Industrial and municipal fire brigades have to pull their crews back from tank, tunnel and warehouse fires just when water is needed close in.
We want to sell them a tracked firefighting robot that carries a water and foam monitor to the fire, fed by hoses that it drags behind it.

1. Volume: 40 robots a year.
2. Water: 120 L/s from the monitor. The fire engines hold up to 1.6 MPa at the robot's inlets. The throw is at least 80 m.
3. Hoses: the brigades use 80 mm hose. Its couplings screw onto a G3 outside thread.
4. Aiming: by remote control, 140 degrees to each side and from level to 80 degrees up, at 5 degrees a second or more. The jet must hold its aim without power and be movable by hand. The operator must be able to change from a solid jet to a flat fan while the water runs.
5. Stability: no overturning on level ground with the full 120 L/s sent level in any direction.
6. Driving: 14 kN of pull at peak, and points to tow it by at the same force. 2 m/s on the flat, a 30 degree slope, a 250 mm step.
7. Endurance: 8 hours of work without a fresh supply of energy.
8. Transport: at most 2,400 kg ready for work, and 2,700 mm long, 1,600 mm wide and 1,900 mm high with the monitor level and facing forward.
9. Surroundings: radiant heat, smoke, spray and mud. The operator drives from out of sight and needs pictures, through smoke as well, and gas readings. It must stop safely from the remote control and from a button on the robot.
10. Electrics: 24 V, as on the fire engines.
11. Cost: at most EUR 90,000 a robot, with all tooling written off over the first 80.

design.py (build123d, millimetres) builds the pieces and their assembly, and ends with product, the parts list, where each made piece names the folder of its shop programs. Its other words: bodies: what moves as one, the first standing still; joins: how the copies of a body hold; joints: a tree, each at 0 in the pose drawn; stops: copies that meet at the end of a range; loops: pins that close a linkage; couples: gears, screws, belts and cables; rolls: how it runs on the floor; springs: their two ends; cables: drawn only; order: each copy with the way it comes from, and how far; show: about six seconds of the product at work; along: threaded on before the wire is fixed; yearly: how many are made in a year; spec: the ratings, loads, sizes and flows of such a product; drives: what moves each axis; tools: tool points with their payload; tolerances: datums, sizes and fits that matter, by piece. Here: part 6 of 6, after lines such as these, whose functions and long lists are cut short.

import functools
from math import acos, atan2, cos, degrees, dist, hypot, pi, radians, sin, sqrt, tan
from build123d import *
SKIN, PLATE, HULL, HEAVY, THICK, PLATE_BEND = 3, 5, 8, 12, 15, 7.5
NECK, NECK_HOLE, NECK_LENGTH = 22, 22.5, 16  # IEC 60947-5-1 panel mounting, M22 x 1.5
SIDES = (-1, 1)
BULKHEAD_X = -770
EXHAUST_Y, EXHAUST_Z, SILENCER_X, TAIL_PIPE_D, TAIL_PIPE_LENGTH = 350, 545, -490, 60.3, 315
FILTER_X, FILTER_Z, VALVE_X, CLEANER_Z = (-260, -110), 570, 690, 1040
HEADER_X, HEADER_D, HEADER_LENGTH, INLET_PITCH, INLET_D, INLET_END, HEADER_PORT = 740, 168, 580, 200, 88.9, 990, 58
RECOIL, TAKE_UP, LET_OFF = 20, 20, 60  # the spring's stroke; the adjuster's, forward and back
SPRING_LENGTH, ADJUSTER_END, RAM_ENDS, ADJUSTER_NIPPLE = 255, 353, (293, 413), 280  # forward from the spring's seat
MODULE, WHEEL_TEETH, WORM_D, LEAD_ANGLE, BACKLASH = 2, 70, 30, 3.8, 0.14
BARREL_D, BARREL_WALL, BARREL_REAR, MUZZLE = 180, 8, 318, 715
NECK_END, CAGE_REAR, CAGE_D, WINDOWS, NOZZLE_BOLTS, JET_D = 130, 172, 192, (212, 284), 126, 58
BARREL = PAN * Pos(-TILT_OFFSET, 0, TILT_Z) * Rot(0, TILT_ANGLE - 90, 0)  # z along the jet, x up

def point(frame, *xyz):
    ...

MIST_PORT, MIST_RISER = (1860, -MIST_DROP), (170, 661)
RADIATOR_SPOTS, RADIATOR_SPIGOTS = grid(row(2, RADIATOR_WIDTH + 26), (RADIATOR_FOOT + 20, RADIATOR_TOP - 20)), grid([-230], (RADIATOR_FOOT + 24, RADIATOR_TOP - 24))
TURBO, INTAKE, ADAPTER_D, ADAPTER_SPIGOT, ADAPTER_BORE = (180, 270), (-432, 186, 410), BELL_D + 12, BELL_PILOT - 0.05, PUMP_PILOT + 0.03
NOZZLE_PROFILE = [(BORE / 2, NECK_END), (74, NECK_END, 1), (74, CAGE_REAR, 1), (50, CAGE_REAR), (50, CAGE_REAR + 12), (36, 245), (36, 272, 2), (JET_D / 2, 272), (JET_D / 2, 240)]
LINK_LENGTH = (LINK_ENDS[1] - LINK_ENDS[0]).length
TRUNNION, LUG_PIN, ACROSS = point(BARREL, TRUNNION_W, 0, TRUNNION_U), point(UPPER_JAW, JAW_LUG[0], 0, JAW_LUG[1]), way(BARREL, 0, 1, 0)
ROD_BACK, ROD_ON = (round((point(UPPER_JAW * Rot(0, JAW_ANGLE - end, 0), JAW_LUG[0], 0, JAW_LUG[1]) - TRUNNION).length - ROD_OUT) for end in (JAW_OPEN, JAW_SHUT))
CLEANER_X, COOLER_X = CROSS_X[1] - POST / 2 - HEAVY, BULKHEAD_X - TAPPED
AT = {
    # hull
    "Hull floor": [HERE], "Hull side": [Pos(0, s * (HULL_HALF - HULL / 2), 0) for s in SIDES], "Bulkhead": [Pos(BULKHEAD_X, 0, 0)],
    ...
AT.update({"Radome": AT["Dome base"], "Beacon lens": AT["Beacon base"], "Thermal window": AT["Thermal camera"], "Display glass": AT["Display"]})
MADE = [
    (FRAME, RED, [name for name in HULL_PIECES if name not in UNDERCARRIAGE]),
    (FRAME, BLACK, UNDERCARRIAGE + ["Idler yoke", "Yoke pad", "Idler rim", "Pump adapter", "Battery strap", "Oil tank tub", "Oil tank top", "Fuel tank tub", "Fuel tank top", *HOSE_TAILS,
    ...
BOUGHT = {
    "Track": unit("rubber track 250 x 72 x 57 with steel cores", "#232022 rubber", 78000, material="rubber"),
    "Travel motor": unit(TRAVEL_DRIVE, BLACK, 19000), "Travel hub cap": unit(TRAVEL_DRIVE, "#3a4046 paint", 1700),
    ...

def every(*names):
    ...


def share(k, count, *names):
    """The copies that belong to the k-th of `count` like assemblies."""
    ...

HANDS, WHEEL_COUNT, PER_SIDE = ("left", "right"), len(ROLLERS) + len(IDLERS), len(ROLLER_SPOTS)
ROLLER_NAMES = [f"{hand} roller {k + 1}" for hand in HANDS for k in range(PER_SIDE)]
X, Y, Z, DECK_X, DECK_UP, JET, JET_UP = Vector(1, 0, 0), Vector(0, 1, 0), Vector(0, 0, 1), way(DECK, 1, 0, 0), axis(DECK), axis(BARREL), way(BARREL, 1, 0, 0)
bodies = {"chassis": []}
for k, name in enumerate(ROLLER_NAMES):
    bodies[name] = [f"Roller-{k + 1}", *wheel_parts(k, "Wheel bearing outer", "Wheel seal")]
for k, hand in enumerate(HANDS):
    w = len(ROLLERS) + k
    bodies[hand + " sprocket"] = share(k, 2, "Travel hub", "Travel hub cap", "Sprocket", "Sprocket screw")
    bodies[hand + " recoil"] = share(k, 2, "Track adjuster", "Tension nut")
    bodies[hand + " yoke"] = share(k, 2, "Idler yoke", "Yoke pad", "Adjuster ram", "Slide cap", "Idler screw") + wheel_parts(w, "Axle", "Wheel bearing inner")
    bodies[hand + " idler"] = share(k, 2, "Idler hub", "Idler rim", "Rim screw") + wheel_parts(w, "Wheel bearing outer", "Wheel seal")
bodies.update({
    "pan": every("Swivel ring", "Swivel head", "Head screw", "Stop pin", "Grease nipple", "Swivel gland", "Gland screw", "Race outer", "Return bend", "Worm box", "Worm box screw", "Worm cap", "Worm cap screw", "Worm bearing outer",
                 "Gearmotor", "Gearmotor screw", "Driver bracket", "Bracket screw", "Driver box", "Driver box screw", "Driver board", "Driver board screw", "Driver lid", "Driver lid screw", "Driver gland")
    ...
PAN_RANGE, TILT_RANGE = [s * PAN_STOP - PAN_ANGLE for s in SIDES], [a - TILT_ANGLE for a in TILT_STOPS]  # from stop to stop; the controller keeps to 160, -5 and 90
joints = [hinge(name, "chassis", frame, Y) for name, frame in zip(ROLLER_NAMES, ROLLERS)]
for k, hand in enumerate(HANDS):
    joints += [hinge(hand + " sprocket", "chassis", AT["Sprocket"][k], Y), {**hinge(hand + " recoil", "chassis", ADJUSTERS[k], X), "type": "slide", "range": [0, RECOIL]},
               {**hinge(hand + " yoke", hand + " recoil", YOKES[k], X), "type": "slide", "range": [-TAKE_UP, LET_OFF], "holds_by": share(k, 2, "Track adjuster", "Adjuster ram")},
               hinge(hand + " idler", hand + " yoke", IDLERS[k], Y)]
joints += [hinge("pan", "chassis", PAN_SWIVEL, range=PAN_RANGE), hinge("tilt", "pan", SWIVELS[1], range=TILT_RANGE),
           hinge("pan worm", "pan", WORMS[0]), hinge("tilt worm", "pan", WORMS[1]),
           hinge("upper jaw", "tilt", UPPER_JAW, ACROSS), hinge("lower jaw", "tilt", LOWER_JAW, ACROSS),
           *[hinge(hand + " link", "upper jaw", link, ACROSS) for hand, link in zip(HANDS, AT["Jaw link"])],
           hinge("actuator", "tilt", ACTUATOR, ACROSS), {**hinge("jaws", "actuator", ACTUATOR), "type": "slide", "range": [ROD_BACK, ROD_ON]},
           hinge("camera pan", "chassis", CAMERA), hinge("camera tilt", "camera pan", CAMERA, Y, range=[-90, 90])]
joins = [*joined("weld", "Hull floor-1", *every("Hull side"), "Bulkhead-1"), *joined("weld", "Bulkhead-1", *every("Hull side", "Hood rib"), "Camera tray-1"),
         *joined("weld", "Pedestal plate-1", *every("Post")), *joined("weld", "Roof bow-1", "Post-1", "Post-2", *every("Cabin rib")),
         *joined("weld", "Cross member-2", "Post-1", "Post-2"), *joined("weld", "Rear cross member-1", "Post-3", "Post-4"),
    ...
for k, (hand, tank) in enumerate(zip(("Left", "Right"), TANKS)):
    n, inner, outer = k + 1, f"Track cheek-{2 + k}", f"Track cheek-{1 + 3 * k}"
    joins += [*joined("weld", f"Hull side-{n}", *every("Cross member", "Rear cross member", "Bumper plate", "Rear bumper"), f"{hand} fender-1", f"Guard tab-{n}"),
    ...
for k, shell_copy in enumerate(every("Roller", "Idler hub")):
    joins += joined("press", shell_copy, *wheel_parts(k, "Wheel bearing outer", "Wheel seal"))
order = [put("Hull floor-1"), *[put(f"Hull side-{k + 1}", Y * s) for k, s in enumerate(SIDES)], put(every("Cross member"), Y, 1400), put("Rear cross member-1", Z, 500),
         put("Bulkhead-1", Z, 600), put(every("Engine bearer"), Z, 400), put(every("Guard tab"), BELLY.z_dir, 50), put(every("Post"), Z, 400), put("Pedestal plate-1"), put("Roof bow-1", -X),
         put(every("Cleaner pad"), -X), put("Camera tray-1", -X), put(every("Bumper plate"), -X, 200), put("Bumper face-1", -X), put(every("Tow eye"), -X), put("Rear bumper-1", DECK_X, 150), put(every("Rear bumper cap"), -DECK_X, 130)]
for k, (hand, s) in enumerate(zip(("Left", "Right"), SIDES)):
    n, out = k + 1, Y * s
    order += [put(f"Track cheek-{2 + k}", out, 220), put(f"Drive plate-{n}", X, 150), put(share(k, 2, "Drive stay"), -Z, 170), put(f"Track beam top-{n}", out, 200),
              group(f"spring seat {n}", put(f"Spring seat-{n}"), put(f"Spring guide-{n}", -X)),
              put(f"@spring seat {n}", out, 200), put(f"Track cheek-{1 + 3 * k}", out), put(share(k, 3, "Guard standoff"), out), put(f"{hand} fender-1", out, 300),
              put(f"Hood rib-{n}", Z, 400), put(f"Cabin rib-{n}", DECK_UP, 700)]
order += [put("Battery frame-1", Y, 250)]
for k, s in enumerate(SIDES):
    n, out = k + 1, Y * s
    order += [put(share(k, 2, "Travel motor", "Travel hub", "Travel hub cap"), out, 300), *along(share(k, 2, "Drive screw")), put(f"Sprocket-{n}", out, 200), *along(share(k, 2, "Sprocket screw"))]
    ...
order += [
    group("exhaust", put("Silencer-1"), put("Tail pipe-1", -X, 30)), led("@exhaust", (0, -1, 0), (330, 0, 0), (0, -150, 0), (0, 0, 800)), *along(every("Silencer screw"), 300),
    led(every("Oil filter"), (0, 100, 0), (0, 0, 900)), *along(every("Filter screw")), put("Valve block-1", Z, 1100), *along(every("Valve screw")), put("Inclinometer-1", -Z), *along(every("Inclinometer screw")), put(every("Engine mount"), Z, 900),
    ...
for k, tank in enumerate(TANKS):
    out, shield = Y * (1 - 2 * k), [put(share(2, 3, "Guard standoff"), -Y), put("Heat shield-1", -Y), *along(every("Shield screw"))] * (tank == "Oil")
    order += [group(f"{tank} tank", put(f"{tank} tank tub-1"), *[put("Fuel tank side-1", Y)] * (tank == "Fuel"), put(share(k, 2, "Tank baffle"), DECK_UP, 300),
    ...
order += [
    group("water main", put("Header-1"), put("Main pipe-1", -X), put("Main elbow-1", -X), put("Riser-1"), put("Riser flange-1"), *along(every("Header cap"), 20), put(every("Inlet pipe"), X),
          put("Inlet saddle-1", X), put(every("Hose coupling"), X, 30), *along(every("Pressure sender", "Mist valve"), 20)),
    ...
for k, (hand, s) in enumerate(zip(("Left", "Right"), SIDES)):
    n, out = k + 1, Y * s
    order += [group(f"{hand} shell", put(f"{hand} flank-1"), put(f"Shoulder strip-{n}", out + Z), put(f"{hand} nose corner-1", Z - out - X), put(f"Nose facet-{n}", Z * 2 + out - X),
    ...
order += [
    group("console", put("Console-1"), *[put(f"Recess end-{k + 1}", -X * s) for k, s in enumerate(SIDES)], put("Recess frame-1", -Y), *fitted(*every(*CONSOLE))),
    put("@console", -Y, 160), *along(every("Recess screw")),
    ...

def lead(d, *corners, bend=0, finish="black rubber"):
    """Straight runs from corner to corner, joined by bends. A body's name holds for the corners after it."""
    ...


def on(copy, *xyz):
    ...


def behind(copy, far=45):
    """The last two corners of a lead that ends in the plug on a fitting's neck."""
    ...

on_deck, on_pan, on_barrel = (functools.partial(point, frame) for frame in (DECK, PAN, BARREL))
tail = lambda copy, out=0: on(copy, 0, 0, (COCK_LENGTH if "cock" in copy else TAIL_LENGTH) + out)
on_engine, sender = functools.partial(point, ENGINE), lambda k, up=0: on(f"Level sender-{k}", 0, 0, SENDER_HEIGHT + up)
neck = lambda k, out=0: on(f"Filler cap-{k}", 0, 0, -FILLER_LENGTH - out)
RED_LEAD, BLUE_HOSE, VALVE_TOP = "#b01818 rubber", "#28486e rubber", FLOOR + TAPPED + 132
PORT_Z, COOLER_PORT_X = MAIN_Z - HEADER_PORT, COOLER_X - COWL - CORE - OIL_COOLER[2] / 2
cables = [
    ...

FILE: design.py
    # fillers
    lead(46, neck(1), tail("Filler tail-2")), lead(46, neck(2), tail("Filler tail-1")),
    # fuel, coolant, air and exhaust
    lead(13, tail("Fuel cock-1"), tail("Fuel cock-1", 55), (360, -300, 668), (-330, -300, 645), (-330, -210, 620)),
    lead(13, tail("Small tail-1"), tail("Small tail-1", 55), (310, -325, 850), (-460, -300, 860), (-460, -160, 760), (-460, -160, 675)),
    *[lead(36, (BULKHEAD_X + 24, y, z), (-600, y, z), end) for (y, z), end in zip(RADIATOR_SPIGOTS, ((-480, -135, 480), (-520, -105, 835)))],
    lead(50, (CLEANER_X - 82, 150, CLEANER_Z), (CLEANER_X - 82, 240, CLEANER_Z), on_engine(*INTAKE) + Z * 150, on_engine(*INTAKE)),
    lead(65, on_engine(-250, *TURBO), on_engine(-150, *TURBO), (-70, 225, 600), (-70, EXHAUST_Y, EXHAUST_Z), (SILENCER_X + 215, EXHAUST_Y, EXHAUST_Z), bend=70,
         finish="stainless steel"),  # the downpipe of 45 with its bellows, in a lagging sleeve
    # water mist
    *[lead(12, (HEADER_X, HEADER_LENGTH / 2 + HEAVY + 90, PORT_Z), (HEADER_X, 460, PORT_Z), (HEADER_X - 60, 440, 640), (HEADER_X - 40, 340, 610), on_deck(MIST_PORT[0], 330, MIST_PORT[1]) if s > 0 else on_deck(MIST_PORT[0], 250, MIST_PORT[1]),
           on_deck(MIST_PORT[0], s * MIST_RISER[1], MIST_PORT[1]), on_deck(MIST_RISER[0] + 25, s * MIST_RISER[1], MIST_PORT[1]), on_deck(MIST_RISER[0] - 45, s * MIST_RISER[1], 80),
           on(f"Nose nozzle-{k + 1}", 0, 0, -NECK_LENGTH), finish=BLUE_HOSE) for k, s in enumerate(SIDES)],
    lead(10, on_deck(140, MIST_RISER[1], 55), (-930, 560, 760), (-950, 250, 740), *behind("Bumper nozzle-1", 110), finish=BLUE_HOSE)]

product = {
    "name": "Tracked diesel firefighting robot",
    "yearly": 40,
    "pieces": {**{name: {"folder": name.lower().replace(" ", "_"), "material": material, "finish": finish} for material, finish, names in MADE for name in names}, **BOUGHT},
    "bodies": bodies, "joins": joins, "joints": joints, "order": order, "cables": cables,
    "tolerances": {"together": [["Pivot block", "Barrel"]]},  # the dowels' holes are reamed with the blocks screwed on
    "stops": [{"joint": f"{hand} {joint}", "at": at, "between": share(k, 2, *pair)} for k, hand in enumerate(HANDS) for joint, at, pair in (
        ("recoil", 0, ("Tension nut", "Spring seat")), ("recoil", RECOIL, ("Track adjuster", "Spring guide")),
        ("yoke", -TAKE_UP, ("Adjuster ram", "Track adjuster")), ("yoke", LET_OFF, ("Adjuster ram", "Track adjuster")))]
    + [{"joint": "pan", "at": end, "between": ["Stop pin-1", "Stop ear-1"]} for end in PAN_RANGE]
    + [{"joint": "tilt", "at": end, "between": ["Stop ear-2", f"Stop pin-{k + 2}"]} for k, end in enumerate(TILT_RANGE)],
    "springs": [{"copy": f"Recoil spring-{k + 1}", "from": ["chassis", tuple(s.position)], "to": [hand + " recoil", tuple(point(s, 0, 0, SPRING_LENGTH))]}
                for k, (hand, s) in enumerate(zip(HANDS, AT["Recoil spring"]))],
    "loops": [{"between": ["jaws", "upper jaw"], "at": tuple(LUG_PIN), "axis": tuple(ACROSS)},
              *[{"between": [hand + " link", "lower jaw"], "at": tuple(point(link, LINK_LENGTH, 0, 0)), "axis": tuple(ACROSS)} for hand, link in zip(HANDS, AT["Jaw link"])]],
    "couples": [*[{"follows": name + " worm", "drive": name, "ratio": ratio, "between": [f"Worm-{k + 1}", f"Worm wheel-{k + 1}"]} for k, (name, ratio) in enumerate((("pan", WHEEL_TEETH), ("tilt", -WHEEL_TEETH)))],
                *[{"follows": hand + " idler", "drive": hand + " sprocket", "between": [f"Idler rim-{2 * k + 1}", f"Sprocket-{k + 1}"], "belt": f"Track-{k + 1}"} for k, hand in enumerate(HANDS)],
                *[{"follows": name, "drive": HANDS[k // PER_SIDE] + " sprocket", "between": [f"Roller-{k + 1}", f"Sprocket-{k // PER_SIDE + 1}"], "belt": f"Track-{k // PER_SIDE + 1}"}
                  for k, name in enumerate(ROLLER_NAMES)]],
    "rolls": {"along": [-1, 0, 0], "wheels": [[hand + " sprocket", f"Sprocket-{k + 1}"] for k, hand in enumerate(HANDS)]},
    "drives": [*[{"joint": hand + " sprocket", "by": share(k, 2, "Travel motor", "Travel hub"), "rated": 1390, "peak": 1720, "speed": 660, "brake": True} for k, hand in enumerate(HANDS)],
               # The monitor has no brakes: its worms and the actuator's screw lock themselves.
               *[{"joint": name, "by": share(k, 2, "Gearmotor", "Gearmotor output"), "rated": 245, "peak": 390, "speed": 6.4} for k, name in enumerate(("pan", "tilt"))],
               {"joint": "jaws", "by": ["Actuator-1", "Actuator rod-1"], "rated": 5000, "peak": 5700, "speed": 5},  # it shuts the jaws against the full jet
               {"joint": "camera pan", "by": ["Camera base-1", "Camera body-1"], "rated": 1, "peak": 2, "speed": 60},
               {"joint": "camera tilt", "by": ["Camera body-1", "Camera head-1"], "rated": 1, "peak": 2, "speed": 40}],
    "tools": [{"on": "Barrel-1", "at": tuple(point(BARREL, 0, 0, MUZZLE)), "payload_kg": 5}],  # the water in the barrel; the jet's recoil stands under loads
    "show": [{"move": {"roll": 900, "camera pan": 50, "camera tilt": 25}, "seconds": 1.6}, {"move": {"pan": -70, "tilt": 25, "camera pan": -70}, "seconds": 1.2},
             {"move": {"jaws": ROD_ON, "tilt": -15, "camera tilt": 0}, "seconds": 1}, {"move": {"pan": 100, "camera pan": 100}, "seconds": 1.5},
             {"move": {"pan": 0, "tilt": 45, "jaws": ROD_BACK, "camera pan": 0}, "seconds": 1.2}],
    "spec": {"size": [2400, None, None], "grams": 2100000, "volts": 24,
             "mates": [[copy, "G3"] for copy in every("Inlet pipe")],
             "flows": [{"of": "water", "bar": 16, "in": tuple(on("Hose coupling-2", 0, 0, 150)), "out": tuple(on_barrel(0, 0, NOZZLE_PROFILE[-2][1] - 5)), "bore": JET_D - 2}],
             "loads": [{"on": "Nozzle-1", "newtons": 5400, "way": tuple(-JET)},  # recoil of 120 L/s at 1 MPa
                       *[{"on": copy, "newtons": 7000, "way": [-1, 0, 0]} for copy in every("Tow eye")]]},  # 14 kN of pull
}
